Our rack servers need a slide-in power supply: mains in at the front, 12 V out at the back. Two sit side by side and share the load. Either must carry the server alone while someone swaps the other, server running, one hand, no tools. We need about 300,000 a year. It gives 750 W at 12 V (62.5 A) plus 2.5 A of 12 V standby, from 100 to 240 V, at 90% efficiency or better at full load on 230 V. Air arrives from the server at up to 50 °C and leaves at the front, at most 20 K warmer.

Safety is IEC 62368-1, with at least 6.4 mm of surface path between mains and output. Fingers must stay off moving parts. It must not come out with the cord plugged in. Whatever you pull on takes 100 N, and unlocking takes 20 N of thumb at most. Nothing stands more than 45 mm in front of the case. Keep it under 1.05 kg.

The bay is fixed. It takes a case 86.4 wide, 38.5 high and 190.5 long. Its roof is 39.5 above its floor, but 41.5 over the first 30 mm; earth the case to the roof. The server's socket takes a board edge 1.6 thick and 83.5 wide, 11.05 proud of the case, 2 x 32 contacts at 2.54, underside 8 above the floor. A roof boss at the back, 4 wide, 7 long, centred 51 from the left, dips 2 mm into the case's outline so that a unit can't go in upside down. The right wall has a locking pocket 2.5 deep, from 8.5 to 20 behind the front edge and 10 to 29 above the floor. Cords are standard C13; our smart cords also have four data strips, 2.05 apart, on the left flank of the plug's nose, and we want to read them.

## Design

All positions are x from the case's left face, y back from the inlet wall, and z up from the floor, in mm.

**What the brief comes down to**

- Current: 780 W out at 100 V and about 89% efficiency draws 780 / 0.89 / 100 = 8.8 A. A C14 inlet carries 10 A.
- Heat: at 750 W, 90% allows 83 W of loss. I plan for 91%, or 74 W. On 100 V the bridge and boost stage lose about 14 W more.
- Air: 74 W at a 15 K rise, in air of 50 °C, needs 74 / (1.09 x 1007 x 15) = 4.5 l/s.
- Force: 100 N on the handle, through every joint back to the case.

**Fitting a fan, a plug and a latch into 86 mm of front**

1. **The fan goes at the front.** At the rear the board takes the full width, and only 28 mm remain between its top and the cover. That would hold a 25 mm fan.
2. **It is a 40 mm fan, taller than the case.** A 36 mm fan would fit under the cover, but at equal speed it moves (36/40)³ = 73% of the air. The bay has 41.5 mm of height at its front, so floor and cover are cut away round a 40 x 40 x 28 fan. With its film it reaches 40.6. Its free flow is 24 CFM, or 11.3 l/s, which leaves pressure in hand for the sinks and magnetics.
3. **The inlet stands on end.** Its flange is 24.2 wide that way and 31 lying flat. Flat, it would take 6.8 mm more and leave no strip for the lamp and the handle's right foot.
4. **The latch runs along the right wall**, in the 6.8 mm between inlet flange and wall.

**Keeping mains and output apart**

5. **Power runs from front to back, against the air.** Filter, bridge, boost stage and bulk capacitor lie in front; the transformers straddle a gap 8.2 wide at y = 135.5; rectifiers and card edge lie behind.
6. **A boost stage shapes the mains current.** With a plain bridge and capacitor, at a power factor near 0.65, the inlet would see over 13 A at 100 V.
7. **A resonant half bridge feeds a 16:1 transformer.** Half of 400 V over 16 is 12.5 V. Four transistors rectify, losing 2.5 W each. Diodes at 0.5 V would lose 31 W and push the total past 83 W.
8. **Film covers what comes near the case.** The primary heat sink is live, and its top is 0.9 below the film under the cover. That film and the liner under the board are 0.4 polycarbonate.

**Getting the heat out**

9. **Two extruded aluminium sinks, fins along the air.** The primary is 69 long and carries 35 W at 100 V. At an estimated 1.25 K/W it reaches about 97 °C in air of 50 °C, which the parts behind, losing 17 W, first warm by some 3 K. The devices' own temperatures are to be worked out.
10. **Ten windows, 14.2 x 10.3, in the rear wall** give 1,457 mm², so the air enters at about 3 m/s. A 12 mm test finger does not pass.

**A case that is also the frame**

11. **Two pieces of 0.8 galvanised steel.** The base carries the working parts; the cover closes top, left side and rear. Together they are about 50,000 mm² of sheet, or 314 g. Sheet of 1.2 would add some 157 g and take the unit past 1.05 kg.
12. **Flush countersunk screws**, because a second unit slides past. Four go in from the top and four along the left seam, 55 apart, to draw the cover's wall onto the base's lip.
13. **A fifth board screw beside the transformer** splits a span of 143.5 mm that carries the heaviest part.

**Out with one hand, but not with the cord in**

14. **The latch is a 1.0 leaf of hardened stainless steel**, with two teeth 2 proud through the wall. Bent from its front rivet, the pad moves 6.1 mm to sink the teeth: 3 x 200,000 x 1.23 x 6.1 / 69.7³ = 13 N. A glass-filled nylon arm of equal stiffness would be about 3.2 thick and move another 3.6 beside the inlet's flange. That is all of the 6.8 available.
15. **The thumb pad sits beside the plug.** It needs 6 mm of travel and finds the cord's plug in the way.
16. **The handle is a fixed nylon loop**, 51.8 wide and 5 thick, so the fan blows through it. At 100 N its bar sees about 1,190 N·mm over a section modulus of 35 mm³, or 34 MPa. One end is screwed to the fan wall, the other to an ear of the cover.
17. **A wire guard of two rings** leaves slits of about 3 mm over the fan's open annulus.

**How the pieces are made at 300,000 a year**

- Base and cover: progressive dies. The base bends along eleven lines, some 13,000 folds a day if made one at a time. The dies ask for one thickness, inside radii of 0.8 and relieved corners. Screw threads are tapped in drawn collars 1.8 deep.
- Latch leaf, earthing clips, data contacts: stamped and formed strip; the leaf is hardened after forming.
- Handle, pad, inlet, data block: injection moulded; handle and inlet have draft. The handle parts through its middle, with pockets from both faces to even its walls. Pad, inlet and data block are moulded over their metal.
- Guard: 1.2 wire, bent and resistance welded where wires cross.
- Heat sinks: extruded, sawn, drilled and tapped.
- Liner, cover film, thermal pads: cut on steel-rule dies. The fan's film is vacuum-formed.
- Boards: etched FR4, reflow then wave soldering.
- Bought: fan, semiconductors, magnetics, capacitor, pin rows, lamp, screws, rivets, standoffs, sleeve and ties.

**Order of assembly**

1. Screw the power devices to their sinks, then populate the main board and solder on both upright cards.
2. Press the standoffs into the base and rivet in the latch with its pad.
3. Lay in the liner. Slide the board in from the rear, lifted 3 so that the screw heads beneath clear the rear lip, and screw it down.
4. Lower the inlet into its wall. Screw the earth lug between toothed washers. Snap in the lamp.
5. Fit the fan with its film, then the guard under the fan screws.
6. Draw the low-voltage leads through their sleeve and tie it to the cards.
7. Fit the cover with its film and clips; it shuts the inlet in. The handle comes last, because it is screwed to both case pieces.

**Check against the brief**

- 750 W, 62.5 A, standby, load sharing and the live swap: to be tested, with the heating of board copper and card edge. The transistors that must part a failed unit from the shared 12 V aren't in the model yet.
- 90% efficiency: estimated 91%; to be tested.
- Air rise of 20 K: 15 K on 230 V and about 18 K on 100 V if the fan delivers 4.5 l/s in place; to be tested.
- 6.4 mm surface path: the main board's gap is 8.2, but the fifth screw's head, 5.6 wide, stands in it, so copper must keep back round the screw; to be checked on the layout. **Missed at one place:** mains copper comes within about 6 mm of the transformer cores, which I count as output side. The layout there must be pulled back. The rest of IEC 62368-1 is to be tested.
- Fingers off the fan: met; the guard's slits over the open annulus are 3.2 at most, against a 12 mm test finger, and the blades start 10 behind the fan's face.
- Not removable with the cord in: to be tested across cords. A plug body wider than 17.7 mm touches the pad at rest; a 20 mm body pushes it 1.2 mm and draws the teeth in by about 0.4.
- 100 N pull: the bar holds on paper at 23 °C, 34 MPa against some 100 for moist PA6-GF30; the bar in exhaust of 70 °C, the screwed ends, and the latch with its rivets when locked, are to be pull-tested.
- 20 N of thumb: 13 N to release, 15 N at the stop, by calculation without friction; to be tested while pulling.
- One hand, no tools: no tool is needed, and the thumb presses toward the handle while the fingers pull. The reach isn't shown: beside a second unit the thumb has 8.8 mm, plus the bay's wall, between pad and that unit's handle. If a trial finds it tight, the handle's left leg must move right.
- 45 mm in front: met, 40.
- 1.05 kg: met, 0.91 by estimate.
- Bay, card edge and boss: met in size. The hump clears the roof by 0.9, and the notch is 5 x 8. The edge's 2 x 32 contacts are to be checked on the layout.
- Locking pocket: the teeth fit, but their catch faces, at y = 8.6, stand only 0.1 behind its edge, less than sheet-metal tolerances use up. They must move back by the summed tolerances, into the 3 mm free behind the teeth; snapping in is to be tested at the limits of tolerance.
- Earth to the roof: the clips touch with about 0.75 of squeeze but only some 0.5 N each; contact resistance is to be tested.
- C13 and data strips: the inlet follows C14, with earth 3 mm ahead. The data contacts stand 1.2 proud; reading is to be tested.
- Large rear windows favour air over shielding; radio emissions are to be tested.

design.py (build123d, millimetres) builds the pieces and their assembly, and ends with product, the parts list, where each made piece names the folder of its shop programs. Its other words: bodies: what moves as one, the first standing still; joins: how the copies of a body hold; joints: a tree, each at 0 in the pose drawn; stops: copies that meet at the end of a range; cables: drawn only; order: each copy with the way it comes from, and how far; show: about six seconds of the product at work; part_of: the larger machine; in_place: wound, tied or threaded where it sits; limbs: a latch, tab or flap that bends as part of its piece; yearly: how many are made in a year; spec: the ratings, loads, sizes and flows of such a product; tools: tool points with their payload. Part 1 of 2:

FILE: design.py
"""750 W hot-plug server power supply. The inlet wall's face is y = 0; the card edge points to +y."""
from math import acos, cos, degrees, radians, sin, sqrt

from build123d import *


# Case
W, H, L = 86.4, 38.5, 190.5
T, R = 0.8, 0.8  # sheet, inside bend radius
B = R + T  # outside bend radius
MID = H / 2
GAP, SEAM, PLAY = 0.1, 0.02, 0.3
NOSE, STEP_X = -4.5, 54.4  # the fan wall's face and its right end
LEDGE = H - T  # the cover's underside
LIP_H, LEFT_LIP_H = 6, 9  # low lips of the base, rear and left
COVER_SCREWS = [(49.5, 0), (81.4, 5.1), (81.4, 83), (81.4, 184.5)]
SIDE_SCREWS = [(19 + 55 * i, 5) for i in range(4)]  # draw the cover's left wall onto the base's lip
COLLAR_H, SINK_D, SINK_HOLE = 1.0, 5.4, 4.3  # drawn M3 collars; countersinks
RECESS_AT, RECESS_SIZE, RECESS_DEPTH = (39.8, 116.5), (72, 100), 0.4  # for the rating label
KEY_X, KEY_W, KEY_L = 51, 5, 8  # notch for the bay's key boss
VENT_SIZE, VENT_PITCH, VENT_Z = (14.2, 10.3), (16.6, 11.9), 23.4
CLIP_Y, CLIP_PITCH, CLIP_W, CLIP_T, CLIP_R, CLIP_H, CLIP_TOE = 35, 18.4, 4.4, 0.15, 0.3, 1.7, 7

# Fan (40 mm standard, holes on a 32 square), guard, lamp
FAN_X, FAN_Z, FAN, FAN_DEPTH, FAN_HOLES, HUB_D = 24.5, 20.3, 40, 28, 32, 23
FAN_BAY, FAN_BAY_END = (FAN_X - FAN / 2 - 0.4, FAN_X + FAN / 2 + 0.4), 25.4
FAN_SCREWS = [(FAN_X + i * FAN_HOLES / 2, FAN_Z + j * FAN_HOLES / 2) for i in (-1, 1) for j in (-1, 1)]
FILM_T, FILM_HEM, FILM_DRAFT, FAN_R = 0.3, 14, 0.15, 3
WIRE, RING_RADII, BOW_R, KINK_R, EYE_R, EYE_ARC = 1.2, (15.2, 8.1), 4.4, 1.3, 2.7, 270
KINK = degrees(acos(KINK_R / (KINK_R + EYE_R)))
LEG_RUN = FAN_HOLES / sqrt(2) - BOW_R - sqrt((KINK_R + EYE_R) ** 2 - KINK_R ** 2)
WASHER_T, EAR_HOLE = 0.5, 4.3
LAMP_X, LAMP_Z, LAMP_HOLE = 48.1, 30.2, 6.2

# Handle
HANDLE_X, HANDLE_REACH, HANDLE_BAR, HANDLE_T, HANDLE_R = (2.2, 54), 35.5, 7.5, 5, 17
FOOT_SCREW, FOOT_T, FOOT_HOLE, HANDLE_GAP = (49.2, 12.6), 2, 3.4, 1.6  # the left end stands clear of the guard
EAR_W, EAR_L, EAR_SCREW_Y, BLOCK_H = 8, 9.5, NOSE - 5, 10.5

# Inlet: IEC 60320 C14
INLET_X, FLANGE, FLANGE_T, SHELL, SHELL_DEPTH = 66.7, (24.2, 31), 2.5, (19.8, 27.5), 17
SOCKET, SOCKET_FLOOR = (16.3, 24.25), 14.5
BLADE_W, BLADE_T, BLADE_PITCH, EARTH_OFFSET, LINE_L, EARTH_L, TAIL_END = 4, 2, 14, 4, 12, 15, 24
TIP_L, TIP_T, KEY_HOLE_Y, RIB = 1.5, 0.8, 17.3, (11, 1.6, 2)
BLADES = [(EARTH_OFFSET / 2, BLADE_PITCH / 2), (EARTH_OFFSET / 2, -BLADE_PITCH / 2), (-EARTH_OFFSET / 2, 0)]
DATA_X, DATA_H, DATA_WALL, DATA_FRONT, DATA_PITCH = -8.25, 9, 1.6, 1.8, 2.05
CONTACT_W, CONTACT_T, CONTACT_SLOT = 1, 0.25, 1.3
CONTACT_PATH = [(-0.8, 20), (-0.8, 13), (0.1, 11.3), (-0.8, 9.6), (-0.8, 8), (1.2, 5.2), (-0.3, 3)]
CONTACT_Z = [(i - 1.5) * DATA_PITCH for i in range(4)]

# Latch
LEAF_W, LEAF_T, LEAF_R, LEAF_END, LEAF_ROOT, JOG_Y, LEAF_TIP = 14.8, 1, 1.5, 67.5, 40, -11.4, -27
TOOTH_Y, TOOTH_PROUD, TOOTH_TAIL = (8.6, 12, 17), 2, 2.4  # catch face, start and end of the ramp; its run into the bend
LEAF_RIVETS, WALL_RIVETS, RIVET_D, RIVET_HOLE, RIVET_HEAD = [(47.7, 21.5), (62.9, 18.4)], [(6.3, 30.7), (6.3, 6.4)], 2.2, 2.4, 3.3
LATCH_STOP_X, LATCH_SLOT, LATCH_SWING = 80.8, 16, 5.4
PAD_X, PAD_Y, PAD_T, PAD_L, PAD_H, PAD_FLARE = 77.7, -13, 4.3, 18, 18.4, 3.5

# Main board; its card edge is the common slot's: 83.5 wide, 11.05 proud, 2 x 32 at 2.54
BOARD_Z, BOARD_T, BOARD_X, BOARD_FRONT = 8, 1.6, (2.6, 84.4), 28
EDGE_W, EDGE_PROUD, EDGE_PITCH, EDGE_WAYS, EDGE_BEVEL = 83.5, 11.05, 2.54, 32, 1.1
DECK = BOARD_Z + BOARD_T
BARRIER_Y, BARRIER_W = 135.5, 8.2  # the gap between mains and output copper on both boards
BOARD_SCREWS, STANDOFF_D = [(7.5, 41), (78.5, 41), (50.4, BARRIER_Y), (7.5, 184.5), (66.5, 184.5)], 5.4
EARTH_POST, EARTH_D, LOCK_T, LUG_T = (52.2, 15), 3.5, 0.5, 0.8
LINER_T, LINER_END, COVER_FILM_X, COVER_FILM_Y = 0.4, 180, (3, 77), (46, 146)
MAINS_PADS = [(70.5, 41), (66, 33.5)]  # live, neutral

# Heat sinks: (x of the face, y of the middle, length, screws apart, y of each device from the middle)
PRIMARY, SECONDARY = (45.3, 87.5, 69, 56, (-22.5, -4.5, 6.5, 17.5, 28.5)), (53.3, 166, 44, 22, (-16.5, -5.5, 5.5, 16.5))
SPINE, SINK_W, FOOT_X, FOOT_TAP, DEVICE_Z, DEVICE_MOUTH, INSULATOR_T = 5.5, 9.5, 5.5, 5.5, 16.5, 5, 0.3
ROOF, SINK_H, FIN_T, FIN_PITCH, SIDE_FINS, PRIMARY_FINS, SECONDARY_FINS = (21.4, 23), 26.4, 1, 2.7, (11.3, 13.9, 19), 15, 6
TAB_T, METAL_TAB_T, TAB_HOLE, BRIDGE_T, BUSH_D, BUSH_L = 2.7, 1.3, 3.7, 3.5, 3.5, 2.1

# The two control cards, their pin rows, and the sleeve that takes the low-voltage leads past the mains side
CARDS = {"Primary card": ((52, 110), (79, 103.5), 100), "Control card": ((111, 181), (160, 118), 147)}  # y of the ends, of the long and the short pin row, of the tie
CARD_X, CARD_H, ROWS, ROW_PITCH, ROW_X, ROW_Z = 4.2, 25, {"Pin row": 18, "Short pin row": 6}, 2, 8.3, 3
LINK_WAYS = "PHASE START PGND PTX PRX 3V3P"
PRIMARY_WAYS = "COIL VCC PGND ISN ISP NTC PGND VLINE PGND D1 PGND VBULK VOVP PGND LO ITANK PGND HO"
SECONDARY_WAYS = "VSB GND SRA SRB SDA SCL PSON PRESENT PSOK ALERT A0 A1 A2 GND IDIV VS VTRIP FANV"
PLUGS, PLUG_Z, PLUG_PITCH = {"fan": (157, 4), "lamp": (165, 2), "data": (174, 5)}, 21, 1.25  # y and ways; no two are alike
SLEEVE_D, SLEEVE_BORE, SLEEVE_Y, TIE_W, TIE_T, TIE_SLOT = 5.3, 4.5, (34, 150), 2.5, 1, (4, 1.2)
SLEEVE_X, SLEEVE_Z, TIE_SLOT_Z = CARD_X + BOARD_T + SLEEVE_D / 2, DECK + CARD_H - SLEEVE_D / 2, CARD_H - SLEEVE_D - TIE_SLOT[1] / 2

CORES, HEADER_T = {"Transformer": (35, 16, 22), "Standby transformer": (20.5, 14, 20)}, 2

# Bought parts on the main board: lead diameter and places about the part's origin
LEADS = {
    "Transistor": (0.8, [(-1.2, 2.54), (-4.6, 0), (-1.2, -2.54)]),
    "Boost diode": (0.8, [(-1.2, 2.54), (-1.2, -2.54)]),
    "Bridge": (1.1, [(-2, 7.62), (-2, 2.54), (-2, -2.54), (-2, -7.62)]),
    "Filter choke": (1.1, [(4, 7.5), (-4, 7.5), (4, -7.5), (-4, -7.5)]),
    "Boost choke": (1.1, [(4.5, -10.5), (10.5, -4.5)]),
    "Bulk capacitor": (1.5, [(-5, 27.5), (5, 27.5)]),
    "Transformer": (2.5, [(5.5, -16.5), (-6.5, -16.5), (12.5, 11.5), (4.5, 11.5), (-5, 11.5), (-10.5, 11.5)]),
    "Standby transformer": (0.7, [(-8.5, -14.3), (-3.5, -14.3), (3.5, -14.3), (7.5, -14.3), (-4.5, 9), (4.5, 9)]),
    "Output choke": (3, [(-6, -2.5), (6, 2.5)]),
    **{name: (0.5, [(0, (i - (ways - 1) / 2) * ROW_PITCH) for i in range(ways)]) for name, ways in ROWS.items()},
}
LEADS["Rectifier"] = LEADS["Transistor"]
LEAD_PLAY = 0.3
ON_PRIMARY, ON_SECONDARY = ([(x - INSULATOR_T, y + d) for d in at] for x, y, _, _, at in (PRIMARY, SECONDARY))
FITTED = {
    "Bridge": ON_PRIMARY[:1], "Transistor": [ON_PRIMARY[i] for i in (1, 3, 4)], "Boost diode": ON_PRIMARY[2:3], "Rectifier": ON_SECONDARY,
    "Filter choke": [(42, 41), (20, 41)], "Boost choke": [(24.5, 87)], "Bulk capacitor": [(70.5, 93)], "Transformer": [(29.5, 136.5)],
    "Standby transformer": [(74, 138)], "Output choke": [(23, 167.5)], **{name: [(ROW_X, rows[i]) for _, rows, _ in CARDS.values()] for i, name in enumerate(ROWS)},
}
SINK_SCREWS = [(x + FOOT_X, y + s * apart / 2) for x, y, _, apart, _ in (PRIMARY, SECONDARY) for s in (-1, 1)]
UP, DOWN = (Align.CENTER, Align.CENTER, Align.MIN), (Align.CENTER, Align.CENTER, Align.MAX)


def front(y):
    """The plane at y, with x and z as its axes; its normal points out of the front."""
    return Plane.XZ.offset(-y)


def outline(corners):
    """A face through corners (u, v) or (u, v, radius)."""
    face = Face(Wire.make_polygon([c[:2] for c in corners]))
    for u, v, radius in (c for c in corners if len(c) == 3):
        face = face.fillet_2d(radius, [face.vertices().sort_by_distance((u, v))[0]])
    return face


def plate(plane, corners, thickness=T):
    with BuildPart() as flat:
        with BuildSketch(plane):
            add(outline(corners))
        extrude(amount=thickness)
    return flat.part


def box(x, y, z):
    return Solid.make_box(x[1] - x[0], y[1] - y[0], z[1] - z[0], Plane((x[0], y[0], z[0])))


def bend(start, end, corner, radius=R, thickness=T):
    """A square bend of the sheet about the axis from start to end, bulging toward corner."""
    axis = Vector(end) - Vector(start)
    with BuildPart() as arc:
        with BuildSketch(Plane(start, x_dir=corner, z_dir=axis)):
            Circle(radius + thickness)
            Circle(radius, mode=Mode.SUBTRACT)
            Polygon((0, 0), (2 * B, -2 * B), (2 * B, 2 * B), align=None, mode=Mode.INTERSECT)
        extrude(amount=axis.length)
    return arc.part


def strip(plane, path, thickness, radius, width):
    """Strip bent along its middle line, with an inside radius, as wide on each side of the plane."""
    with BuildPart() as bent:
        with BuildSketch(plane):
            with BuildLine():
                FilletPolyline(*path, radius=radius + thickness / 2)
            trace(line_width=thickness)
        extrude(amount=width / 2, both=True)
    return bent.part


def turned(corners):
    with BuildPart() as round_piece:
        with BuildSketch(Plane.XZ):
            add(outline(corners))
        revolve(axis=Axis.Z)
    return round_piece.part


def fan_ear(side, end):
    """The edge of a fan wall's corner ear, from the wall to the ear's tip."""
    return [(FAN_X + side * x, FAN_Z + end * z, r) for x, z, r in ((19.2, 12, 3), (13.5, 12, 2), (10.8, 18, 1), (10.8, 20, 1))]


def collars():
    """The base's tapped holes, each facing the way that its screw goes in."""
    return [*[Plane((x, y, LEDGE), z_dir=(0, 0, -1)) for x, y in COVER_SCREWS], *[Plane((T + GAP, y, z), z_dir=(1, 0, 0)) for y, z in SIDE_SCREWS],
            Plane((FOOT_SCREW[0], NOSE, FOOT_SCREW[1]), z_dir=(0, 1, 0))]


def make_base():
    left, (bay0, bay1), inner, shelf = T + GAP, FAN_BAY, NOSE + B, LEDGE - B
    slot0, slot1, block0, block1 = MID - LATCH_SLOT / 2, MID + LATCH_SLOT / 2, MID - BLOCK_H / 2, MID + BLOCK_H / 2
    seat, column, turn, step = MID - SHELL[1] / 2, INLET_X + SHELL[0] / 2 + PLAY, W - T - B - SEAM, STEP_X - B
    with BuildPart() as base:
        # Floor, open under the fan
        add(plate(Plane.XY, [(left + B, inner), (bay0, inner), (bay0, FAN_BAY_END, 1), (bay1, FAN_BAY_END, 1), (bay1, inner), (step + T, inner),
                             (step + T, B + T), (STEP_X + 0.3, B + T), (STEP_X + 0.3, B), (turn, B), (turn, B + T), (W - B, B + T),
                             (W - B, L - B - T), (turn, L - B - T), (turn, L - B), (left + B + T, L - B), (left + B + T, L - B - T), (left + B, L - B - T)]))
        add(bend((left + B + T, L - B, B), (turn, L - B, B), (0, 1, -1)))
        add(plate(front(L), [(left + B + T, B), (turn, B), (turn, LIP_H, 1), (left + B + T, LIP_H, 1)]))
        # Left lip and cheek, with the two left fan ears
        add(bend((left + B, inner, B), (left + B, L - B - T, B), (-1, 0, -1)))
        add(plate(Plane.YZ.offset(left), [(inner, B), (L - B - T, B), (L - B - T, LEFT_LIP_H, 2), (14, LEFT_LIP_H, 3), (9, shelf + 0.6, 2), (inner, shelf + 0.6)]))
        for z0, z1 in ((B + T, block0), (block1, shelf + 0.6)):
            add(bend((left + B, inner, z0), (left + B, inner, z1), (-1, -1, 0)))
        add(plate(front(NOSE + T), [(left + B, block0), (FAN_X - 19.2, block0, 0.8), *fan_ear(-1, -1), (3.5, FAN_Z - FAN / 2, 1), (3.5, B + T, 0.4), (left + B, B + T)]))
        add(plate(front(NOSE + T), [(left + B, block1), (FAN_X - 19.2, block1, 0.8), *fan_ear(-1, 1), (3.5, FAN_Z + FAN / 2, 1), (3.5, shelf + 0.6, 0.4), (left + B, shelf + 0.6)]))
        # Right fan wall, its return and its screw tab
        add(bend((bay1, inner, B), (step, inner, B), (0, -1, -1)))
        add(plate(front(NOSE + T), [(bay1, B), (step, B), (step, shelf), (bay1 + 0.6, shelf), (bay1 + 0.6, shelf - T), (bay1 - 0.2, shelf - T),
                                    (bay1 - 0.2, FAN_Z + FAN / 2, 1), *fan_ear(1, 1)[::-1], *fan_ear(1, -1), (bay1 - T, FAN_Z - FAN / 2, 0.4), (bay1 - T, B + T), (bay1, B + T)]))
        for z0, z1 in ((B + T, 9.5), (16, shelf - T)):  # relieved beside the collar
            add(bend((step, inner, z0), (step, inner, z1), (1, -1, 0)))
        add(plate(Plane.YZ.offset(STEP_X - T), [(inner, B + T), (1.5, B + T, 1), (1.5, shelf - T, 1), (inner, shelf - T)]))
        add(bend((bay1 + 0.6, inner, shelf), (step, inner, shelf), (0, -1, 1)))
        add(plate(Plane.XY.offset(LEDGE - T), [(bay1 + 0.6, inner), (step, inner), (step, 3.7, 2), (bay1 + 0.6, 3.7, 2)]))
        # Inlet wall, with the latch slot and two tabs for the rivets
        add(bend((STEP_X + 0.3, B, B), (turn, B, B), (0, -1, -1)))
        add(plate(front(T), [(STEP_X + 0.3, B), (turn, B), (turn, slot0), (LATCH_STOP_X, slot0, 0.4), (LATCH_STOP_X, slot1, 0.4), (turn, slot1), (turn, H - seat),
                             (column, H - seat, 0.4), (column, seat, 0.4), (STEP_X + 0.3, seat, 0.4)]))
        for z0, z1 in ((B + 1, slot0), (slot1, H - seat)):
            add(bend((turn, B, z0), (turn, B, z1), (1, -1, 0)))
        add(plate(Plane.YZ.offset(turn + R), [(B, B + 1), (10.5, B + 1, 2), (10.5, slot0, 2), (B, slot0)]))
        add(plate(Plane.YZ.offset(turn + R), [(B, slot1), (10.5, slot1, 2), (10.5, 34.4, 2), (4, 34.4, 1), (2.6, H - seat, 1), (B, H - seat)]))
        # Right wall and its top flange in three lengths, the middle one set lower
        add(bend((W - B, B + T, B), (W - B, L - B - T, B), (1, 0, -1)))
        add(plate(Plane.YZ.offset(W - T), [(0, B + T, 0.4), (B + T, B + T), (B + T, B), (L - B - T, B), (L - B - T, B + T), (L, B + T, 0.4), (L, shelf, 0.4), (47.8, shelf),
                                           (47.8, shelf - 1.2), (47, shelf - 1.2), (47, shelf - 0.6), (23.4, shelf - 0.6), (23.4, shelf - 1.2), (22.6, shelf - 1.2), (22.6, shelf), (0, shelf, 0.4)]))
        for y0, y1, z in ((B, 22.6, shelf), (23.4, 47, shelf - 0.6), (47.8, L - B - 0.4, shelf)):
            add(bend((W - B, y0, z), (W - B, y1, z), (1, 0, 1)))
            add(box((W - 4.5, W - B), (y0, y1), (z + R, z + B)))
        with BuildSketch(Plane.XY.offset(LEDGE - T)):
            with Locations(*[(x - 0.5, y) for x, y in COVER_SCREWS[1:]]):
                RectangleRounded(6.4, 7, 2)
        extrude(amount=T)
        # Drawn and tapped collars
        with Locations(*collars()):
            Cylinder((3 + T) / 2, T + COLLAR_H, align=UP)
            Cylinder(3 / 2, T + COLLAR_H, align=UP, mode=Mode.SUBTRACT)
        with BuildSketch(front(NOSE + T)):
            with Locations(*FAN_SCREWS):
                Circle(EAR_HOLE / 2)
            with Locations((LAMP_X, LAMP_Z)):
                Circle(LAMP_HOLE / 2)
        extrude(amount=T, mode=Mode.SUBTRACT)
        with Locations(*[Plane((W, y, z), z_dir=(1, 0, 0)) for y, z in LEAF_RIVETS + WALL_RIVETS]):
            CounterSinkHole(RIVET_HOLE / 2, RIVET_HEAD / 2, 2 * T + SEAM, 90)
        with BuildSketch(Plane.YZ.offset(W)):  # windows for the latch teeth, taller by the teeth's bends
            with Locations(*[((TOOTH_Y[0] + TOOTH_Y[2]) / 2, MID + s * (LEAF_W / 2 - 0.85)) for s in (-1, 1)]):
                Rectangle(TOOTH_Y[2] - TOOTH_Y[0] + 1.6, 2.7)
        extrude(amount=-T, mode=Mode.SUBTRACT)
        with Locations(*[(x, y, T) for x, y in BOARD_SCREWS + [EARTH_POST]]):
            Hole(STANDOFF_D / 2, T)
    return base.part


def make_cover():
    (bay0, bay1), edge, end, lip, top = FAN_BAY, W - 0.2, W - T - 0.4, MID + SHELL[1] / 2 + PLAY, H - B
    key0, key1, ear0, ear1 = KEY_X - KEY_W / 2, KEY_X + KEY_W / 2, MID - EAR_W / 2, MID + EAR_W / 2
    with BuildPart() as cover:
        add(plate(Plane.XY.offset(LEDGE), [(B, NOSE), (3.3, NOSE), (3.3, NOSE + 1.2), (bay0 - PLAY, NOSE + 1.2), (bay0 - PLAY, FAN_BAY_END, 0.5), (bay1 + PLAY, FAN_BAY_END, 0.5),
                                           (bay1 + PLAY, NOSE, 0.8), (STEP_X - 0.4, NOSE, 0.8), (STEP_X - 0.4, B + T), (STEP_X + 0.4, B + T), (STEP_X + 0.4, B), (edge, B),
                                           *[p for a, b in ((27.5, 67.5), (119.5, 150)) for p in ((edge, a), (edge - 0.4, a + 1), (edge - 0.4, b - 1), (edge, b))],
                                           (edge, L - B), (key1, L - B), (key1, L - KEY_L, 0.8), (key0, L - KEY_L, 0.8), (key0, L - B), (B + T, L - B), (B + T, L - B - T), (B, L - B - T)]))
        # Left wall with the handle's ear
        add(bend((B, NOSE, top), (B, L - B - T, top), (-1, 0, 1)))
        add(plate(Plane.YZ, [(NOSE, top), (NOSE, ear1, 0.4), (NOSE - EAR_L, ear1, 1), (NOSE - EAR_L, ear0, 1), (NOSE, ear0, 0.4), (NOSE, T, 0.8), (L, T, 0.8),
                             (L, top - T, 0.4), (L - B - T, top - T), (L - B - T, top)]))
        # Front lip, which shuts the inlet in
        add(bend((STEP_X + 0.4, B, top), (end, B, top), (0, -1, 1)))
        add(plate(front(T), [(STEP_X + 0.4, top), (STEP_X + 0.4, top - 1), (STEP_X + 3, lip, 0.8), (end, lip, 0.8), (end, top)]))
        # Rear grille
        for x0, x1 in ((B + T, key0), (key1, end)):
            add(bend((x0, L - B, top), (x1, L - B, top), (0, 1, 1)))
        add(plate(front(L), [(B + T, top), (B + T, top - T), (T + 0.4, top - T, 0.4), (T + 0.4, DECK + 1, 0.8), (end, DECK + 1, 0.8), (end, top),
                             (key1, top), (key1, top - T), (key0, top - T), (key0, top)]))
        with BuildSketch(front(L)):
            with Locations((W / 2, VENT_Z)), GridLocations(*VENT_PITCH, 5, 2):
                RectangleRounded(*VENT_SIZE, 0.8)
        extrude(amount=T, mode=Mode.SUBTRACT)
        # Shallow recess for the rating label
        for z, mode in ((LEDGE, Mode.ADD), (H, Mode.SUBTRACT)):
            with BuildSketch(Plane.XY.offset(z - RECESS_DEPTH)):
                with Locations(RECESS_AT):
                    RectangleRounded(*RECESS_SIZE, 1)
            extrude(amount=RECESS_DEPTH, taper=-45, mode=mode)
        with Locations(*[(x, y, H) for x, y in COVER_SCREWS], *[Plane((0, y, z), z_dir=(-1, 0, 0)) for y, z in ((EAR_SCREW_Y, MID), *SIDE_SCREWS)]):
            CounterSinkHole(SINK_HOLE / 2, SINK_D / 2, T, 90)
        with BuildSketch(Plane.XY.offset(H)):  # a slot for each clip to dive into
            with Locations((FAN_X, CLIP_Y + CLIP_TOE / 2)), GridLocations(CLIP_PITCH, 0, 2, 1):
                Rectangle(CLIP_W + 2 * PLAY, CLIP_TOE + 1)
        extrude(amount=-T, mode=Mode.SUBTRACT)
    return cover.part

def make_clip():
    """A finger that earths the cover to the bay's roof, behind the fan's hump."""
    over, under, web = CLIP_T / 2, -T - CLIP_T / 2, FAN_BAY_END - CLIP_Y - CLIP_R - CLIP_T / 2  # it grips the cover's edge, and its toe hooks under
    return strip(Plane.YZ, [(web + 3.2, under), (web, under), (web, over), (web + 1.2, over), (0, CLIP_H), (CLIP_TOE, under), (CLIP_TOE + 1.5, under)], CLIP_T, CLIP_R, CLIP_W)


def make_latch_leaf():
    """Its outer face is x = 0, its middle z = 0. Each tooth is folded out of an edge."""
    (catch, crest, heel), outer = TOOTH_Y, LEAF_R + LEAF_T
    with BuildPart() as leaf:
        add(strip(Plane.XY, [(-LEAF_T / 2, LEAF_END), (-LEAF_T / 2, JOG_Y), (PAD_X - W + T, JOG_Y), (PAD_X - W + T, LEAF_TIP)], LEAF_T, LEAF_R, LEAF_W))
        for s in (-1, 1):
            root, tail = s * (LEAF_W / 2 - outer), heel - TOOTH_TAIL
            with BuildSketch(Plane.YZ):
                with Locations(((catch + heel) / 2, s * LEAF_W / 2)):
                    Rectangle(heel - catch, 2 * outer)
                    with GridLocations(heel - catch + 1.3, 0, 2, 1):  # reliefs
                        RectangleRounded(1.3, 2 * outer + 0.4, 0.5)
            extrude(amount=-LEAF_T, mode=Mode.SUBTRACT)
            add(bend((LEAF_R, catch, root), (LEAF_R, heel, root), (-1, 0, s), LEAF_R, LEAF_T))
            add(plate(Plane.XY.offset(root + s * LEAF_R), [(LEAF_R, catch), (T + TOOTH_PROUD, catch, 0.4), (T + TOOTH_PROUD, crest, 1), (LEAF_R, tail)], s * LEAF_T))
            scrap = front(tail) * Pos(LEAF_R + outer / 2, root + s * (LEAF_R + LEAF_T / 2)) * Face.make_rect(outer, 2 * LEAF_T)  # the ramp ends under the wall's face
            add(Solid.extrude_linear_with_rotation(scrap, (LEAF_R, tail, root), (0, TOOTH_TAIL + GAP, 0), -s * 45), mode=Mode.SUBTRACT)
        with Locations(*[Plane((0, y, z - MID), z_dir=(1, 0, 0)) for y, z in LEAF_RIVETS]):
            Hole(RIVET_HOLE / 2, LEAF_T)
        with Locations(*[Plane((PAD_X - W + T, LEAF_TIP + 6, z), z_dir=(1, 0, 0)) for z in (-3.2, 3.2)]):  # the pad keys into these
            Hole(3 / 2, LEAF_T)
    return leaf.part


def make_thumb_pad():
    """Moulded over the leaf's tongue; its rear face is y = 0."""
    face, ramp, sweep_r, crown_r = PAD_T / 2, 8.5, 10.2, 10.8
    with BuildPart() as pad:
        Box(PAD_T, PAD_L, PAD_H, align=(Align.CENTER, Align.MAX, Align.CENTER))
        fillet(pad.edges().group_by(Axis.Y)[0] + pad.edges().filter_by(Axis.Y), 1.2)
        with BuildPart():  # the flare that stops the thumb
            add(plate(Plane.XY.offset(-PAD_H / 2), [(face, 0), (face + PAD_FLARE + 1, -0.2), (face + PAD_FLARE + 1, -ramp), (face, -ramp)], PAD_H))
            with Locations((face + sweep_r, -ramp)):
                Cylinder(sweep_r, PAD_H, mode=Mode.SUBTRACT)
            with Locations((face + PAD_FLARE - crown_r, 0)):
                Cylinder(crown_r, 2 * PAD_L, rotation=(90, 0, 0), mode=Mode.INTERSECT)
        for y in (1.9 - PAD_L + 1.25 * i for i in range(10)):  # grip dots
            rise = sweep_r - sqrt(sweep_r ** 2 - max(0, y + ramp) ** 2)
            with Locations(Plane((face + rise - 0.3, y, 0), x_dir=(0, 0, 1), z_dir=(1, 0, 0))), GridLocations(1.95, 0, 8, 1):
                Cone(0.5, 0.35, 0.55, align=UP)
        add(Pos(W - T - PAD_X, -PAD_Y) * make_latch_leaf(), mode=Mode.SUBTRACT)
    return pad.part


def make_handle():
    """y = 0 lies on the fan wall, z = 0 on the parting line."""
    (x0, x1), reach, bar = HANDLE_X, HANDLE_REACH, HANDLE_BAR
    foot_x, foot_z, screw_y = FOOT_SCREW[0], FOOT_SCREW[1] - MID, EAR_SCREW_Y - NOSE

    def loop(inset):
        out, inn = inset, bar - inset
        return outline([(x0 + out, -HANDLE_GAP), (x0 + out, out - reach, HANDLE_R - out), (x1 - out, out - reach, HANDLE_R - out), (x1 - out, -inset), (x1 - inn, -inset),
                        (x1 - inn, inn - reach, HANDLE_R - inn), (x0 + inn, inn - reach, HANDLE_R - inn), (x0 + inn, -HANDLE_GAP)])

    with BuildPart() as handle:
        with BuildSketch():
            add(loop(0))
        extrude(amount=HANDLE_T / 2)
        draft([f for f in handle.faces() if abs(f.normal_at().Z) < 0.1 and f.center().Y < -2], Plane.XY, 3)
        fillet([e for e in handle.edges().group_by(Axis.Z)[-1] if e.center().Y < -2], 0.6)
        with BuildSketch(Plane.XY.offset(HANDLE_T / 2)):  # pockets between ribs
            add(loop(1.3))
            with Locations((x0, 0)):
                Rectangle(2 * bar, 2 * EAR_L + 1, mode=Mode.SUBTRACT)
            with Locations(((x0 + x1) / 2, -reach)), GridLocations(8.8, 0, 3, 1):
                Rectangle(1, 2 * bar, mode=Mode.SUBTRACT)
            with Locations(Location((x0 + HANDLE_R, HANDLE_R - reach), 222), Location((x1 - HANDLE_R, HANDLE_R - reach), -42), Location((x1 - bar, -13))):
                Rectangle(HANDLE_R, 1, align=(Align.MIN, Align.CENTER), mode=Mode.SUBTRACT)
        extrude(amount=-1.7, mode=Mode.SUBTRACT)
        mirror(about=Plane.XY)
        # Left end: a block for the side screw, with lips round the cover's ear
        for xa, xb, height in ((0, 2.2, BLOCK_H), (1, x0 + bar, 6.4)):
            with BuildSketch():
                add(outline([(xa, -HANDLE_GAP), (xa, -EAR_L), (xb, -EAR_L), (xb, -HANDLE_GAP)]))
            extrude(amount=height / 2, both=True, taper=1)
        add(box((-1, T), (-EAR_L - 1, 0), (-EAR_W / 2 - 2 * GAP, EAR_W / 2 + 2 * GAP)), mode=Mode.SUBTRACT)
        with Locations(Plane((T, screw_y, 0), z_dir=(-1, 0, 0))):
            Hole(2.5 / 2, 7)
        # Right end: a foot between two gussets for the front screw
        low = foot_z - 3.3
        add(plate(Plane.YZ.offset(foot_x - 3.5), [(0, 0), (-FOOT_T, 0), (-FOOT_T + GAP, low), (0, low)], 7))
        for s in (-1, 1):
            with BuildSketch():
                with Locations((foot_x + s * 3.7, -4.5)):
                    Rectangle(1.5, 9)
            with BuildSketch(Plane.XY.offset(low)):
                with Locations((foot_x + s * 3.7, -1.5)):
                    Rectangle(1.2, 3)
            loft()
        add(box((foot_x - 3.7, foot_x + 3.7), (-7.4, 0), (-HANDLE_T / 2, 0)))  # ties both gussets to the bar
        with Locations(Plane((foot_x, 0, foot_z), z_dir=(0, 1, 0))):
            Hole(FOOT_HOLE / 2, FOOT_T)
    return handle.part


def socket_outline(size, chamfer_by, radius):
    x, z = size[0] / 2, size[1] / 2
    return outline([(x, -z, radius), (x, z, radius), (chamfer_by - x, z, 1), (-x, z - chamfer_by, 1), (-x, chamfer_by - z, 1), (chamfer_by - x, -z, 1)])


def socket():
    """The room for a C13 plug."""
    with BuildPart() as room:
        with BuildSketch(front(SOCKET_FLOOR)):
            add(socket_outline(SOCKET, 4.7, 2.5))
        extrude(amount=SOCKET_FLOOR + FLANGE_T, taper=-0.6)
    return room.part


def make_blade(length):
    """A C14 pin, 4 x 2, with a solder tail; y as in the inlet."""
    tip, half = SOCKET_FLOOR - length, BLADE_W / 2
    side = [(half - 0.6, tip), (half, tip + TIP_L), (half, SOCKET_FLOOR + 1), (half + 1, SOCKET_FLOOR + 1), (half + 1, TAIL_END, 1)]
    with BuildPart() as blade:
        add(plate(Plane.XY.offset(-BLADE_T / 2), side + [(-x, *rest) for x, *rest in side[::-1]], BLADE_T))
        for s in (-1, 1):
            add(plate(Plane.YZ.offset(-half), [(tip, s * TIP_T / 2), (tip, s * BLADE_T / 2), (tip + TIP_L, s * BLADE_T / 2)], BLADE_W), mode=Mode.SUBTRACT)
        with Locations((0, KEY_HOLE_Y), (0, TAIL_END - 3)):  # the moulding keys into the first, the lead goes through the second
            Hole(2 / 2)
    return blade.part


def make_line_blade():
    return make_blade(LINE_L)


def make_earth_blade():
    return make_blade(EARTH_L)


def make_data_contact():
    return strip(Plane.XY, CONTACT_PATH, CONTACT_T, 2 * CONTACT_T, CONTACT_W)


def data_section(wall=DATA_WALL):
    """A wedge that slides into the inlet's side from behind."""
    near, far = DATA_H / 2, DATA_H / 2 + 0.2
    wedge = plate(Plane.YZ.offset(-wall), [(DATA_FRONT, -near), (DATA_FRONT, near), (SHELL_DEPTH, far), (SHELL_DEPTH, -far)], wall + 1.4)
    return wedge - box((0, 2), (0, SOCKET_FLOOR), (-far, far))


def make_data_block():
    """Moulded over four contacts; its face x = 0 is flush with the socket's wall."""
    with BuildPart() as block:
        add(data_section())
        for z in CONTACT_Z:
            add(box((-DATA_WALL, 0), (DATA_FRONT + 0.8, SOCKET_FLOOR - 0.3), (z - CONTACT_SLOT / 2, z + CONTACT_SLOT / 2)), mode=Mode.SUBTRACT)
            add(Pos(0, 0, z) * make_data_contact(), mode=Mode.SUBTRACT)
    return block.part


def make_inlet():
    """C14 body, moulded over its blades; y = 0 is the back of the flange."""
    with BuildPart() as inlet:
        with BuildSketch(front(0)):
            RectangleRounded(*FLANGE, 1.8)
        extrude(amount=FLANGE_T, taper=1)
        with BuildSketch(front(0)):
            add(socket_outline(SHELL, 5.6, 3))
        extrude(amount=-SHELL_DEPTH, taper=0.6)
        add(socket(), mode=Mode.SUBTRACT)
        fillet(inlet.edges().group_by(Axis.Y)[0], 0.5)
        with Locations(*[(1.2, T + PLAY + RIB[1] / 2, s * (SHELL[1] / 2 + 0.5)) for s in (-1, 1)]):  # ribs behind the wall and the cover's lip
            Box(*RIB)
        with BuildSketch(front(SHELL_DEPTH)):  # bosses round the blades' key holes
            with Locations(*BLADES):
                Rectangle(BLADE_W + 4.6, BLADE_T + 2.6)
        extrude(amount=-2.2, taper=3)
        add(Pos(DATA_X, 0) * data_section(2), mode=Mode.SUBTRACT)
        add(box((DATA_X, DATA_X + 0.2), (DATA_FRONT, SOCKET_FLOOR), (-DATA_H / 2, DATA_H / 2)), mode=Mode.SUBTRACT)
        with Locations(*[(x, 0, z) for x, z in BLADES]):
            add(make_line_blade(), mode=Mode.SUBTRACT)
    return inlet.part


def make_outer_ring():
    return Torus(RING_RADII[0], WIRE / 2)


def make_inner_ring():
    return Torus(RING_RADII[1], WIRE / 2)


def make_guard_leg():
    """From one eye along the diagonal, round the bow and out to the next eye; the fan's axis is z."""
    with BuildPart() as leg:
        with BuildLine() as path:
            bow = CenterArc((BOW_R * sqrt(2), 0), BOW_R, 180, -45)
            run = PolarLine(bow @ 1, LEG_RUN, 45)
            kink = JernArc(run @ 1, run % 1, KINK_R, KINK)
            eye = JernArc(kink @ 1, kink % 1, EYE_R, -EYE_ARC)
            mirror(about=Plane.XZ)
        with BuildSketch(Plane(eye @ 1, z_dir=eye % 1)):
            Circle(WIRE / 2)
        sweep(path=path.wire())
    return leg.part


def make_fan_isolator():
    """Clear film over the fan's top and shoulders."""
    x = (FAN + FILM_T) / 2
    return strip(front(FAN_DEPTH / 2), [(-x - FILM_DRAFT, FILM_HEM), (-x, x), (x, x), (x + FILM_DRAFT, FILM_HEM)], FILM_T, FAN_R, FAN_DEPTH - 1)


def make_liner():
    # Insulating film between the board and the case
    x0, x1, z = 2 * T + 0.2 + LINER_T / 2, W - T - GAP - LINER_T / 2, T + LINER_T / 2
    with BuildPart() as liner:
        add(strip(front((BOARD_FRONT + LINER_END) / 2), [(x0, 35), (x0, z), (x1, z), (x1, 28.5)], LINER_T, 0.8, LINER_END - BOARD_FRONT))
        add(box((W - 4, W), (0, LEAF_END + 1), (0, H)), mode=Mode.SUBTRACT)
        with Locations(*[(x, y, 2 * T) for x, y in BOARD_SCREWS[:3]]):
            Hole(STANDOFF_D / 2 + PLAY, T)
        with Locations(*[(0, y, 0) for y, _ in SIDE_SCREWS[1:3]]):  # room for the side screws' collars
            Box(7, 6, 15, mode=Mode.SUBTRACT)
    return liner.part


def make_cover_film():
    # Insulating film under the label recess, over the primary heat sink, bulk capacitor and cards
    return box(COVER_FILM_X, COVER_FILM_Y, (-LINER_T, 0))


def make_sink(length, apart, devices, roof_fins):
    # An extruded section; the devices lie on x = 0, the foot stands on the board
    fins = [(x, z + s * FIN_T / 2, 0.4) for z in SIDE_FINS for x, s in ((SPINE, -1), (SINK_W, -1), (SINK_W, 1), (SPINE, 1))]
    comb = [(x, z, 0.4) for u in (SINK_W - i * FIN_PITCH for i in range(roof_fins)) for x, z in ((u, ROOF[1]), (u, SINK_H), (u - FIN_T, SINK_H), (u - FIN_T, ROOF[1]))][1:-1]
    with BuildPart() as sink:
        add(plate(front(length / 2), [(FOOT_X - 3, 0, 0.5), (FOOT_X + 3, 0, 0.5), (FOOT_X + 3, 8.2, 0.4), (SINK_W, 8.2, 0.4), (SINK_W, 9.2, 0.4), (SPINE, 9.2, 0.4), *fins,
                                      (SPINE, ROOF[0], 0.5), (SINK_W, ROOF[0], 0.5), *comb, (comb[-1][0], ROOF[0], 0.5), (0, ROOF[0], 0.5), (0, 3, 0.5), (FOOT_X - 3, 3, 0.5)], length))
        with Locations(*[Plane((0, y, DEVICE_Z), z_dir=(-1, 0, 0)) for y in devices]):  # the mouth keeps the sink away from the hole in a live tab
            CounterSinkHole(3 / 2, DEVICE_MOUTH / 2, SINK_W, 90)
        with Locations(*[Plane((FOOT_X, s * apart / 2, 0), z_dir=(0, 0, -1)) for s in (-1, 1)]):
            Hole(3 / 2, FOOT_TAP)
            Hole(2.5 / 2, FOOT_TAP + 1.5)
    return sink.part


def make_primary_sink():
    return make_sink(*PRIMARY[2:], PRIMARY_FINS)


def make_secondary_sink():
    return make_sink(*SECONDARY[2:], SECONDARY_FINS)


def make_insulator(length, devices, hole=3.2):
    with BuildPart() as sheet:
        add(box((-INSULATOR_T, 0), (-length / 2, length / 2), (1, ROOF[0] - 0.6)))
        with Locations(*[Plane((0, y, DEVICE_Z), z_dir=(1, 0, 0)) for y in devices]):
            Hole(hole / 2)
    return sheet.part


def make_primary_insulator():
    return make_insulator(PRIMARY[2], PRIMARY[4], BUSH_D)


def make_secondary_insulator():
    return make_insulator(SECONDARY[2], SECONDARY[4])


def board_outline():
    (x0, x1), e0, e1, end = BOARD_X, (W - EDGE_W) / 2, (W + EDGE_W) / 2, L + EDGE_PROUD
    return [(x0, BOARD_FRONT), (x1, BOARD_FRONT), (x1, L - 2.5), (e1, L - 1), (e1, end - 1), (e1 - 1, end), (e0 + 1, end), (e0, end - 1), (e0, L - 1), (x0, L - 2.5)]


def make_main_board():
    with BuildPart() as board:
        with BuildSketch():
            add(outline(board_outline()))
            with Locations(*BOARD_SCREWS, *SINK_SCREWS):
                Circle(3.2 / 2, mode=Mode.SUBTRACT)
            with Locations(*MAINS_PADS):
                Circle(1.4 / 2, mode=Mode.SUBTRACT)
            for name, places in FITTED.items():
                with Locations(*places), Locations(*LEADS[name][1]):
                    Circle((LEADS[name][0] + LEAD_PLAY) / 2, mode=Mode.SUBTRACT)
        extrude(amount=BOARD_T)
        for z, inward in ((0, 0.4), (BOARD_T, -0.4)):  # the card edge's lead-in
            add(plate(Plane.YZ, [(L + EDGE_PROUD - EDGE_BEVEL, z), (L + EDGE_PROUD, z), (L + EDGE_PROUD, z + inward)], W), mode=Mode.SUBTRACT)
    return board.part


def make_card(ends, rows, tie):
    """x is the case's y, y upward; the tall parts face inward."""
    with BuildPart() as card:
        add(box(ends, (0, CARD_H), (0, BOARD_T)))
        for y, (name, ways) in zip(rows, ROWS.items()):
            with Locations((y, ROW_Z)), GridLocations(ROW_PITCH, 0, ways, 1):
                Hole((LEADS[name][0] + LEAD_PLAY) / 2)
        with BuildSketch(), Locations((tie, TIE_SLOT_Z)):
            SlotOverall(*TIE_SLOT)
        extrude(amount=BOARD_T, mode=Mode.SUBTRACT)
    return card.part


def make_primary_card():
    return make_card(*CARDS["Primary card"])


def make_control_card():
    return make_card(*CARDS["Control card"])


# Bought parts
def make_fan_frame():
    """Its outlet face is z = 0, its body lies below."""
    with BuildPart() as frame:
        with BuildSketch(Plane.XY, Plane.XY.offset(3.5 - FAN_DEPTH)):
            RectangleRounded(FAN, FAN, FAN_R)
        extrude(amount=-3.5)
        Cylinder(FAN / 2 - 0.1, FAN_DEPTH, align=DOWN)
        with GridLocations(FAN_HOLES, FAN_HOLES, 2, 2):
            Cylinder(3.9, FAN_DEPTH, align=DOWN)
            Hole(3.2 / 2)
        Hole(19)
        add(box((-FAN / 2, -15), (6.2, 10.8), (-3, 0)), mode=Mode.SUBTRACT)  # way out for the leads
        with Locations((0, 0, -GAP)):
            Cylinder(HUB_D / 2, 8, align=DOWN)
            Cylinder(4, 20, align=DOWN)
        fillet(frame.faces().filter_by(Plane.XY).sort_by_distance((0, 0, 0))[0].edges(), 0.8)
        with PolarLocations(15.2, 7, 10), Locations((0, 0, -5)):  # guide vanes
            Box(8.4, 0.8, 6, rotation=(20, 0, 0))
    return frame.part


def make_fan_impeller():
    with BuildPart() as impeller:
        with Locations((0, 0, -9)):
            Cylinder(HUB_D / 2, 18, align=DOWN)
            fillet(impeller.edges().group_by(Axis.Z)[0], 2)
            Hole(4.05, 11.45)
        blade = Pos(14.5, 0, -24.5) * Face.make_rect(8, 1.6)
        with PolarLocations(0, 5):
            add(Solid.extrude_linear_with_rotation(blade, (0, 0, 0), (0, 0, 14.5), 60))
    return impeller.part


def screw(head, top, span):
    with BuildPart() as piece:
        add(turned(head))
        with Locations((0, 0, top)):  # cross recess
            for turn in (0, 90):
                with BuildSketch(Plane.XZ.rotated((0, 0, turn))):
                    Polygon((-span / 2, top), (-0.4, top - 0.45 * span), (0.4, top - 0.45 * span), (span / 2, top), align=None)
                extrude(amount=span / 9, both=True, mode=Mode.SUBTRACT)
    return piece.part


def pan_screw(d, length, head_d, head_h, point=0.35):
    return screw([(0, -length), (max(0.35, d / 2 - point), -length), (d / 2, point - length), (d / 2, 0), (head_d / 2, 0), (head_d / 2, head_h, 0.6 * head_h), (0, head_h)], head_h, 0.62 * head_d)


def flat_screw(length):
    """Undercut countersunk head for thin sheet, M3."""
    return screw([(0, -length), (1.2, -length), (1.5, 0.3 - length), (1.5, -T + GAP), (SINK_HOLE / 2 - GAP, -T + GAP), (SINK_D / 2, 0), (0, 0)], 0, 3)


def make_fan_screw():
    return pan_screw(4, 12, 6.6, 2.9, 0.8)


def make_screw():
    return pan_screw(3, 6, 5.6, 2.4)


def make_device_screw():
    return pan_screw(3, 10, 5.6, 2.4)


def make_earth_screw():
    return pan_screw(EARTH_D, 6, 7, 2.6)


def make_cover_screw():
    return flat_screw(4)


def make_ear_screw():
    return flat_screw(7)


def ring(bore, outside, height):
    return turned([(bore / 2, 0), (outside / 2, 0), (outside / 2, height), (bore / 2, height)])


def make_washer():
    return ring(4.3, 8, WASHER_T)


def make_toothed_washer():
    return ring(EARTH_D + 0.2, 7, LOCK_T)


def make_standoff(thread=3):
    return ring(thread, STANDOFF_D, BOARD_Z)  # its head, pressed flush into the floor


def make_bush():
    """Insulates a screw from a transistor's tab, whose face is z = 0; its sleeve runs on through the pad into the sink's mouth."""
    flange = TAB_T - METAL_TAB_T
    return turned([(1.55, flange), (3, flange), (3, 0), (BUSH_D / 2, 0), (BUSH_D / 2, -BUSH_L), (1.55, -BUSH_L)])


def make_sleeve():
    return ring(SLEEVE_BORE, SLEEVE_D, SLEEVE_Y[1] - SLEEVE_Y[0])

def make_cable_tie():
    """Round the sleeve, whose axis is y, and the top of a card."""
    r = SLEEVE_D / 2
    with BuildPart() as tie:
        with BuildSketch(front(0)):
            for out, mode in ((r + TIE_T, Mode.ADD), (r, Mode.SUBTRACT)):
                Circle(out, mode=mode)
                Rectangle(out + BOARD_T, 2 * out, align=(Align.MAX, Align.CENTER), mode=mode)
        extrude(amount=TIE_W / 2, both=True)
        with Locations((1, 0, -r - TIE_T / 2)):
            Box(3, 4.5, 3.5, align=DOWN)
    return tie.part


def rivet(grip):
    """Countersunk and hollow, as set through two sheets."""
    r, head = RIVET_D / 2, RIVET_HEAD / 2
    return turned([(head - 0.3, 0), (head, 0), (r, r - head), (r, -grip), (head, -grip), (head, -grip - 0.4, 0.3), (0.7, -grip - 0.4), (0.7, -0.6)])


def make_leaf_rivet():
    return rivet(T + LEAF_T)


def make_wall_rivet():
    return rivet(2 * T)


def make_earth_lug():
    with BuildPart() as lug:
        add(ring(EARTH_D + 0.2, 6.6, LUG_T))
        add(box((-1.5, 1.5), (2.5, 6), (0, LUG_T)))
        with Locations((0, 7.5, 1.6)):
            Cylinder(1.6, 4, rotation=(90, 0, 0))
    return lug.part


def make_lamp():
    with BuildPart() as lamp:
        add(turned([(0, 0), (2.9, 0), (2.9, 1), (2.5, 1), (2.5, 8.6, 2.45), (0, 8.6)]))
        Box(3, 0.5, 4, align=DOWN)
    return lamp.part


def make_lamp_holder():
    """Four fingers catch behind the wall and close over the lamp's flange."""
    r = LAMP_HOLE / 2
    with BuildPart() as holder:
        add(turned([(2.5, 1.3), (3.9, 1.3, 0.7), (3.9, 0), (r, 0), (r, -T), (r + 0.3, -T), (r + 0.3, -4.8), (r, -5.8), (2.9, -5.8), (2.5, -4.8), (2.9, -4.8), (2.9, -3.8), (2.5, -3.8)]))
        with PolarLocations(r, 4):
            Box(3, 1.2, 6, align=DOWN, mode=Mode.SUBTRACT)
    return holder.part


def with_leads(name, body, height):
    """A body on its leads, whose shoulders stand on the board, z = 0."""
    d, places = LEADS[name]
    with BuildPart() as part:
        add(body)
        with Locations(*places):
            Cylinder(d / 2, BOARD_T + 1.2, align=DOWN)
            Cylinder(d / 2 + LEAD_PLAY, height, align=UP)
    return part.part


def power_device(name, width, thickness, low, tab=TAB_T, hole=3.2):
    with BuildPart() as body:
        add(box((-tab, 0), (-width / 2, width / 2), (low, DEVICE_Z + 3.4)))
        add(box((-thickness, 0), (-width / 2, width / 2), (low, DEVICE_Z - 3.4)))
        with Locations(Plane((0, 0, DEVICE_Z), z_dir=(1, 0, 0))):
            Hole(hole / 2)
    return with_leads(name, body.part, low + 1)


def make_transistor():
    return power_device("Transistor", 10, 4.5, 4, METAL_TAB_T, TAB_HOLE)


def make_rectifier():
    return power_device("Rectifier", 10, 4.7, 4)


def make_boost_diode():
    return power_device("Boost diode", 10, 4.7, 4)


def make_bridge():
    return power_device("Bridge", 21.5, BRIDGE_T, 2, BRIDGE_T)


def ring_choke(name, plane, outside, width, foot):
    """A wound ring core on a header plate."""
    with BuildPart() as choke:
        with BuildSketch(plane):
            Circle(outside / 2)
            Circle(outside / 5, mode=Mode.SUBTRACT)
        extrude(amount=width / 2, both=True)
        fillet(choke.edges().filter_by(GeomType.CIRCLE), outside / 8)
        Box(*foot, 2, align=UP)
    return with_leads(name, choke.part, 5)


def make_filter_choke():
    return ring_choke("Filter choke", Plane((0, 0, 11.5), z_dir=(1, 0, 0)), 20, 11, (11, 19))


def make_boost_choke():
    return ring_choke("Boost choke", Plane.XY.offset(10), 27.5, 18, (24, 24))


def make_output_choke():
    return ring_choke("Output choke", Plane((0, 0, 11), z_dir=(0, 1, 0)), 20, 10, (17, 11))


def make_bulk_capacitor():
    with BuildPart() as can:
        with Locations((0, 0, 12.5)):
            Cylinder(12.5, 50, rotation=(90, 0, 0))
        fillet(can.edges().filter_by(GeomType.CIRCLE), 1.5)
        with Locations(*[(x, y - 1.5, 12.5) for x, y in LEADS["Bulk capacitor"][1]]):
            Cylinder(0.75, 4, rotation=(90, 0, 0))
    return with_leads("Bulk capacitor", can.part, 13.3)


def transformer(name):
    """The header's tongue carries the mains-side pins clear of the core."""
    (width, depth, height), pins = CORES[name], LEADS[name][1]
    tongue = [x for x, y in pins if y < 0]
    with BuildPart() as wound:
        add(box((-width / 2, width / 2), (-depth / 2, pins[-1][1] + 2), (0, HEADER_T)))
        add(box((min(tongue) - 1.7, max(tongue) + 1.7), (pins[0][1] - 1.7, 0), (0, HEADER_T)))
        with Locations((0, 0, HEADER_T + height / 2)):
            Box(width, depth, height)
            Box(0.78 * width, depth, 0.6 * height, mode=Mode.SUBTRACT)
            Cylinder(0.36 * width, 0.6 * height)
    return with_leads(name, wound.part, HEADER_T + 1)


def make_transformer():
    return transformer("Transformer")


def make_standby_transformer():
    return transformer("Standby transformer")


def make_pin_row(name="Pin row"):
    """Right-angle header between the main board and a card."""
    d, places = LEADS[name]
    face = CARD_X + BOARD_T - ROW_X
    with BuildPart() as row:
        add(box((face, face + 1.5), (-ROWS[name] * ROW_PITCH / 2, ROWS[name] * ROW_PITCH / 2), (0, ROW_Z + 1)))
        for _, y in places:
            add(box((face - BOARD_T - 1, d / 2), (y - d / 2, y + d / 2), (ROW_Z - d / 2, ROW_Z + d / 2)))
            add(box((-d / 2, d / 2), (y - d / 2, y + d / 2), (-BOARD_T - 1.2, ROW_Z)))
    return row.part


def make_short_pin_row():
    return make_pin_row("Short pin row")


def facing_front(x, y, z):
    return Location((x, y, z), (90, 0, 0))


def fitted(name, piece):
    return [Location((x, y, DECK)) * piece for x, y in FITTED[name]]


if __name__ == "__main__":
    pan, flat, leg, line_blade = make_screw(), make_cover_screw(), make_guard_leg(), make_line_blade()
    clip, contact, leaf_rivet, wall_rivet, standoff = make_clip(), make_data_contact(), make_leaf_rivet(), make_wall_rivet(), make_standoff()
    washer, fan_screw, device_screw, lock, bush, tie = make_washer(), make_fan_screw(), make_device_screw(), make_toothed_washer(), make_bush(), make_cable_tie()
    guard_y, upright = NOSE - WASHER_T - WIRE / 2, Location(Plane((CARD_X, 0, DECK), x_dir=(0, 1, 0), z_dir=(1, 0, 0)))
    assembly = Compound(children=[
        Location() * make_base(),  # Base-1
        Location() * make_cover(),  # Cover-1
        Location((0, 0, LEDGE - RECESS_DEPTH)) * make_cover_film(),  # Cover film-1
        *[Location((FAN_X + s * CLIP_PITCH / 2, CLIP_Y, H)) * clip for s in (-1, 1)],  # Earthing clip
        *[at * flat for at in (*Locations(*[(x, y, H) for x, y in COVER_SCREWS]), *[Location((0, y, z), (0, -90, 0)) for y, z in SIDE_SCREWS])],  # Cover screw
        Location((W - T, 0, MID)) * make_latch_leaf(),  # Latch leaf-1
        Location((PAD_X, PAD_Y, MID)) * make_thumb_pad(),  # Thumb pad-1
        *[Location((W, y, z), (0, 90, 0)) * leaf_rivet for y, z in LEAF_RIVETS],  # Leaf rivet
        *[Location((W, y, z), (0, 90, 0)) * wall_rivet for y, z in WALL_RIVETS],  # Wall rivet
        Location((0, NOSE, MID)) * make_handle(),  # Handle-1
        facing_front(FOOT_SCREW[0], NOSE - FOOT_T + 0.07, FOOT_SCREW[1]) * pan,  # Handle screw-1
        Location((0, EAR_SCREW_Y, MID), (0, -90, 0)) * make_ear_screw(),  # Ear screw-1
        facing_front(FAN_X, NOSE + T, FAN_Z) * make_fan_frame(),  # Fan frame-1
        facing_front(FAN_X, NOSE + T, FAN_Z) * make_fan_impeller(),  # Fan impeller-1
        Location((FAN_X, NOSE + T, FAN_Z)) * make_fan_isolator(),  # Fan isolator-1
        *[facing_front(x, NOSE, z) * washer for x, z in FAN_SCREWS],  # Washer
        facing_front(FAN_X, guard_y + WIRE, FAN_Z) * make_outer_ring(),  # Outer ring-1
        facing_front(FAN_X, guard_y + WIRE, FAN_Z) * make_inner_ring(),  # Inner ring-1
        *[facing_front(FAN_X, guard_y, FAN_Z) * Rot(0, 0, turn) * leg for turn in (0, 180)],  # Guard leg
        *[facing_front(x, guard_y - WIRE / 2, z) * fan_screw for x, z in FAN_SCREWS],  # Fan screw
        facing_front(LAMP_X, NOSE, LAMP_Z) * make_lamp_holder(),  # Lamp holder-1
        facing_front(LAMP_X, NOSE + 4.8, LAMP_Z) * make_lamp(),  # Lamp-1
        Location((INLET_X, 0, MID)) * make_inlet(),  # Inlet-1
        *[Location((INLET_X + x, 0, MID + z)) * line_blade for x, z in BLADES[:2]],  # Line blade
        Location((INLET_X + BLADES[2][0], 0, MID)) * make_earth_blade(),  # Earth blade-1
        Location((INLET_X + DATA_X, 0, MID)) * make_data_block(),  # Data block-1
        *[Location((INLET_X + DATA_X, 0, MID + z)) * contact for z in CONTACT_Z],  # Data contact
        *[Location((x, y, 0)) * standoff for x, y in BOARD_SCREWS],  # Standoff
        Location((*EARTH_POST, 0)) * make_standoff(EARTH_D),  # Earth standoff-1
        *[Location((*EARTH_POST, BOARD_Z + z)) * lock for z in (0, LOCK_T + LUG_T)],  # Toothed washer
        Location((*EARTH_POST, BOARD_Z + LOCK_T)) * make_earth_lug(),  # Earth lug-1
        Location((*EARTH_POST, BOARD_Z + 2 * LOCK_T + LUG_T)) * make_earth_screw(),  # Earth screw-1
        Location() * make_liner(),  # Liner-1
        Location((0, 0, BOARD_Z)) * make_main_board(),  # Main board-1
        *[Location((x, y, DECK)) * pan for x, y in BOARD_SCREWS],  # Board screw
        Location((*PRIMARY[:2], DECK)) * make_primary_sink(),  # Primary heat sink-1
        Location((*SECONDARY[:2], DECK)) * make_secondary_sink(),  # Secondary heat sink-1
        Location((*PRIMARY[:2], DECK)) * make_primary_insulator(),  # Primary thermal pad-1
        Location((*SECONDARY[:2], DECK)) * make_secondary_insulator(),  # Secondary thermal pad-1
        *[Location((x, y, BOARD_Z), (180, 0, 0)) * pan for x, y in SINK_SCREWS],  # Sink screw
        *[Location((x - tab, y, DECK + DEVICE_Z), (0, -90, 0)) * device_screw for (x, y), tab in zip(ON_PRIMARY + ON_SECONDARY, [BRIDGE_T] + 8 * [TAB_T])],  # Device screw
        *fitted("Bridge", make_bridge()),  # Bridge
        *fitted("Transistor", make_transistor()),  # Transistor
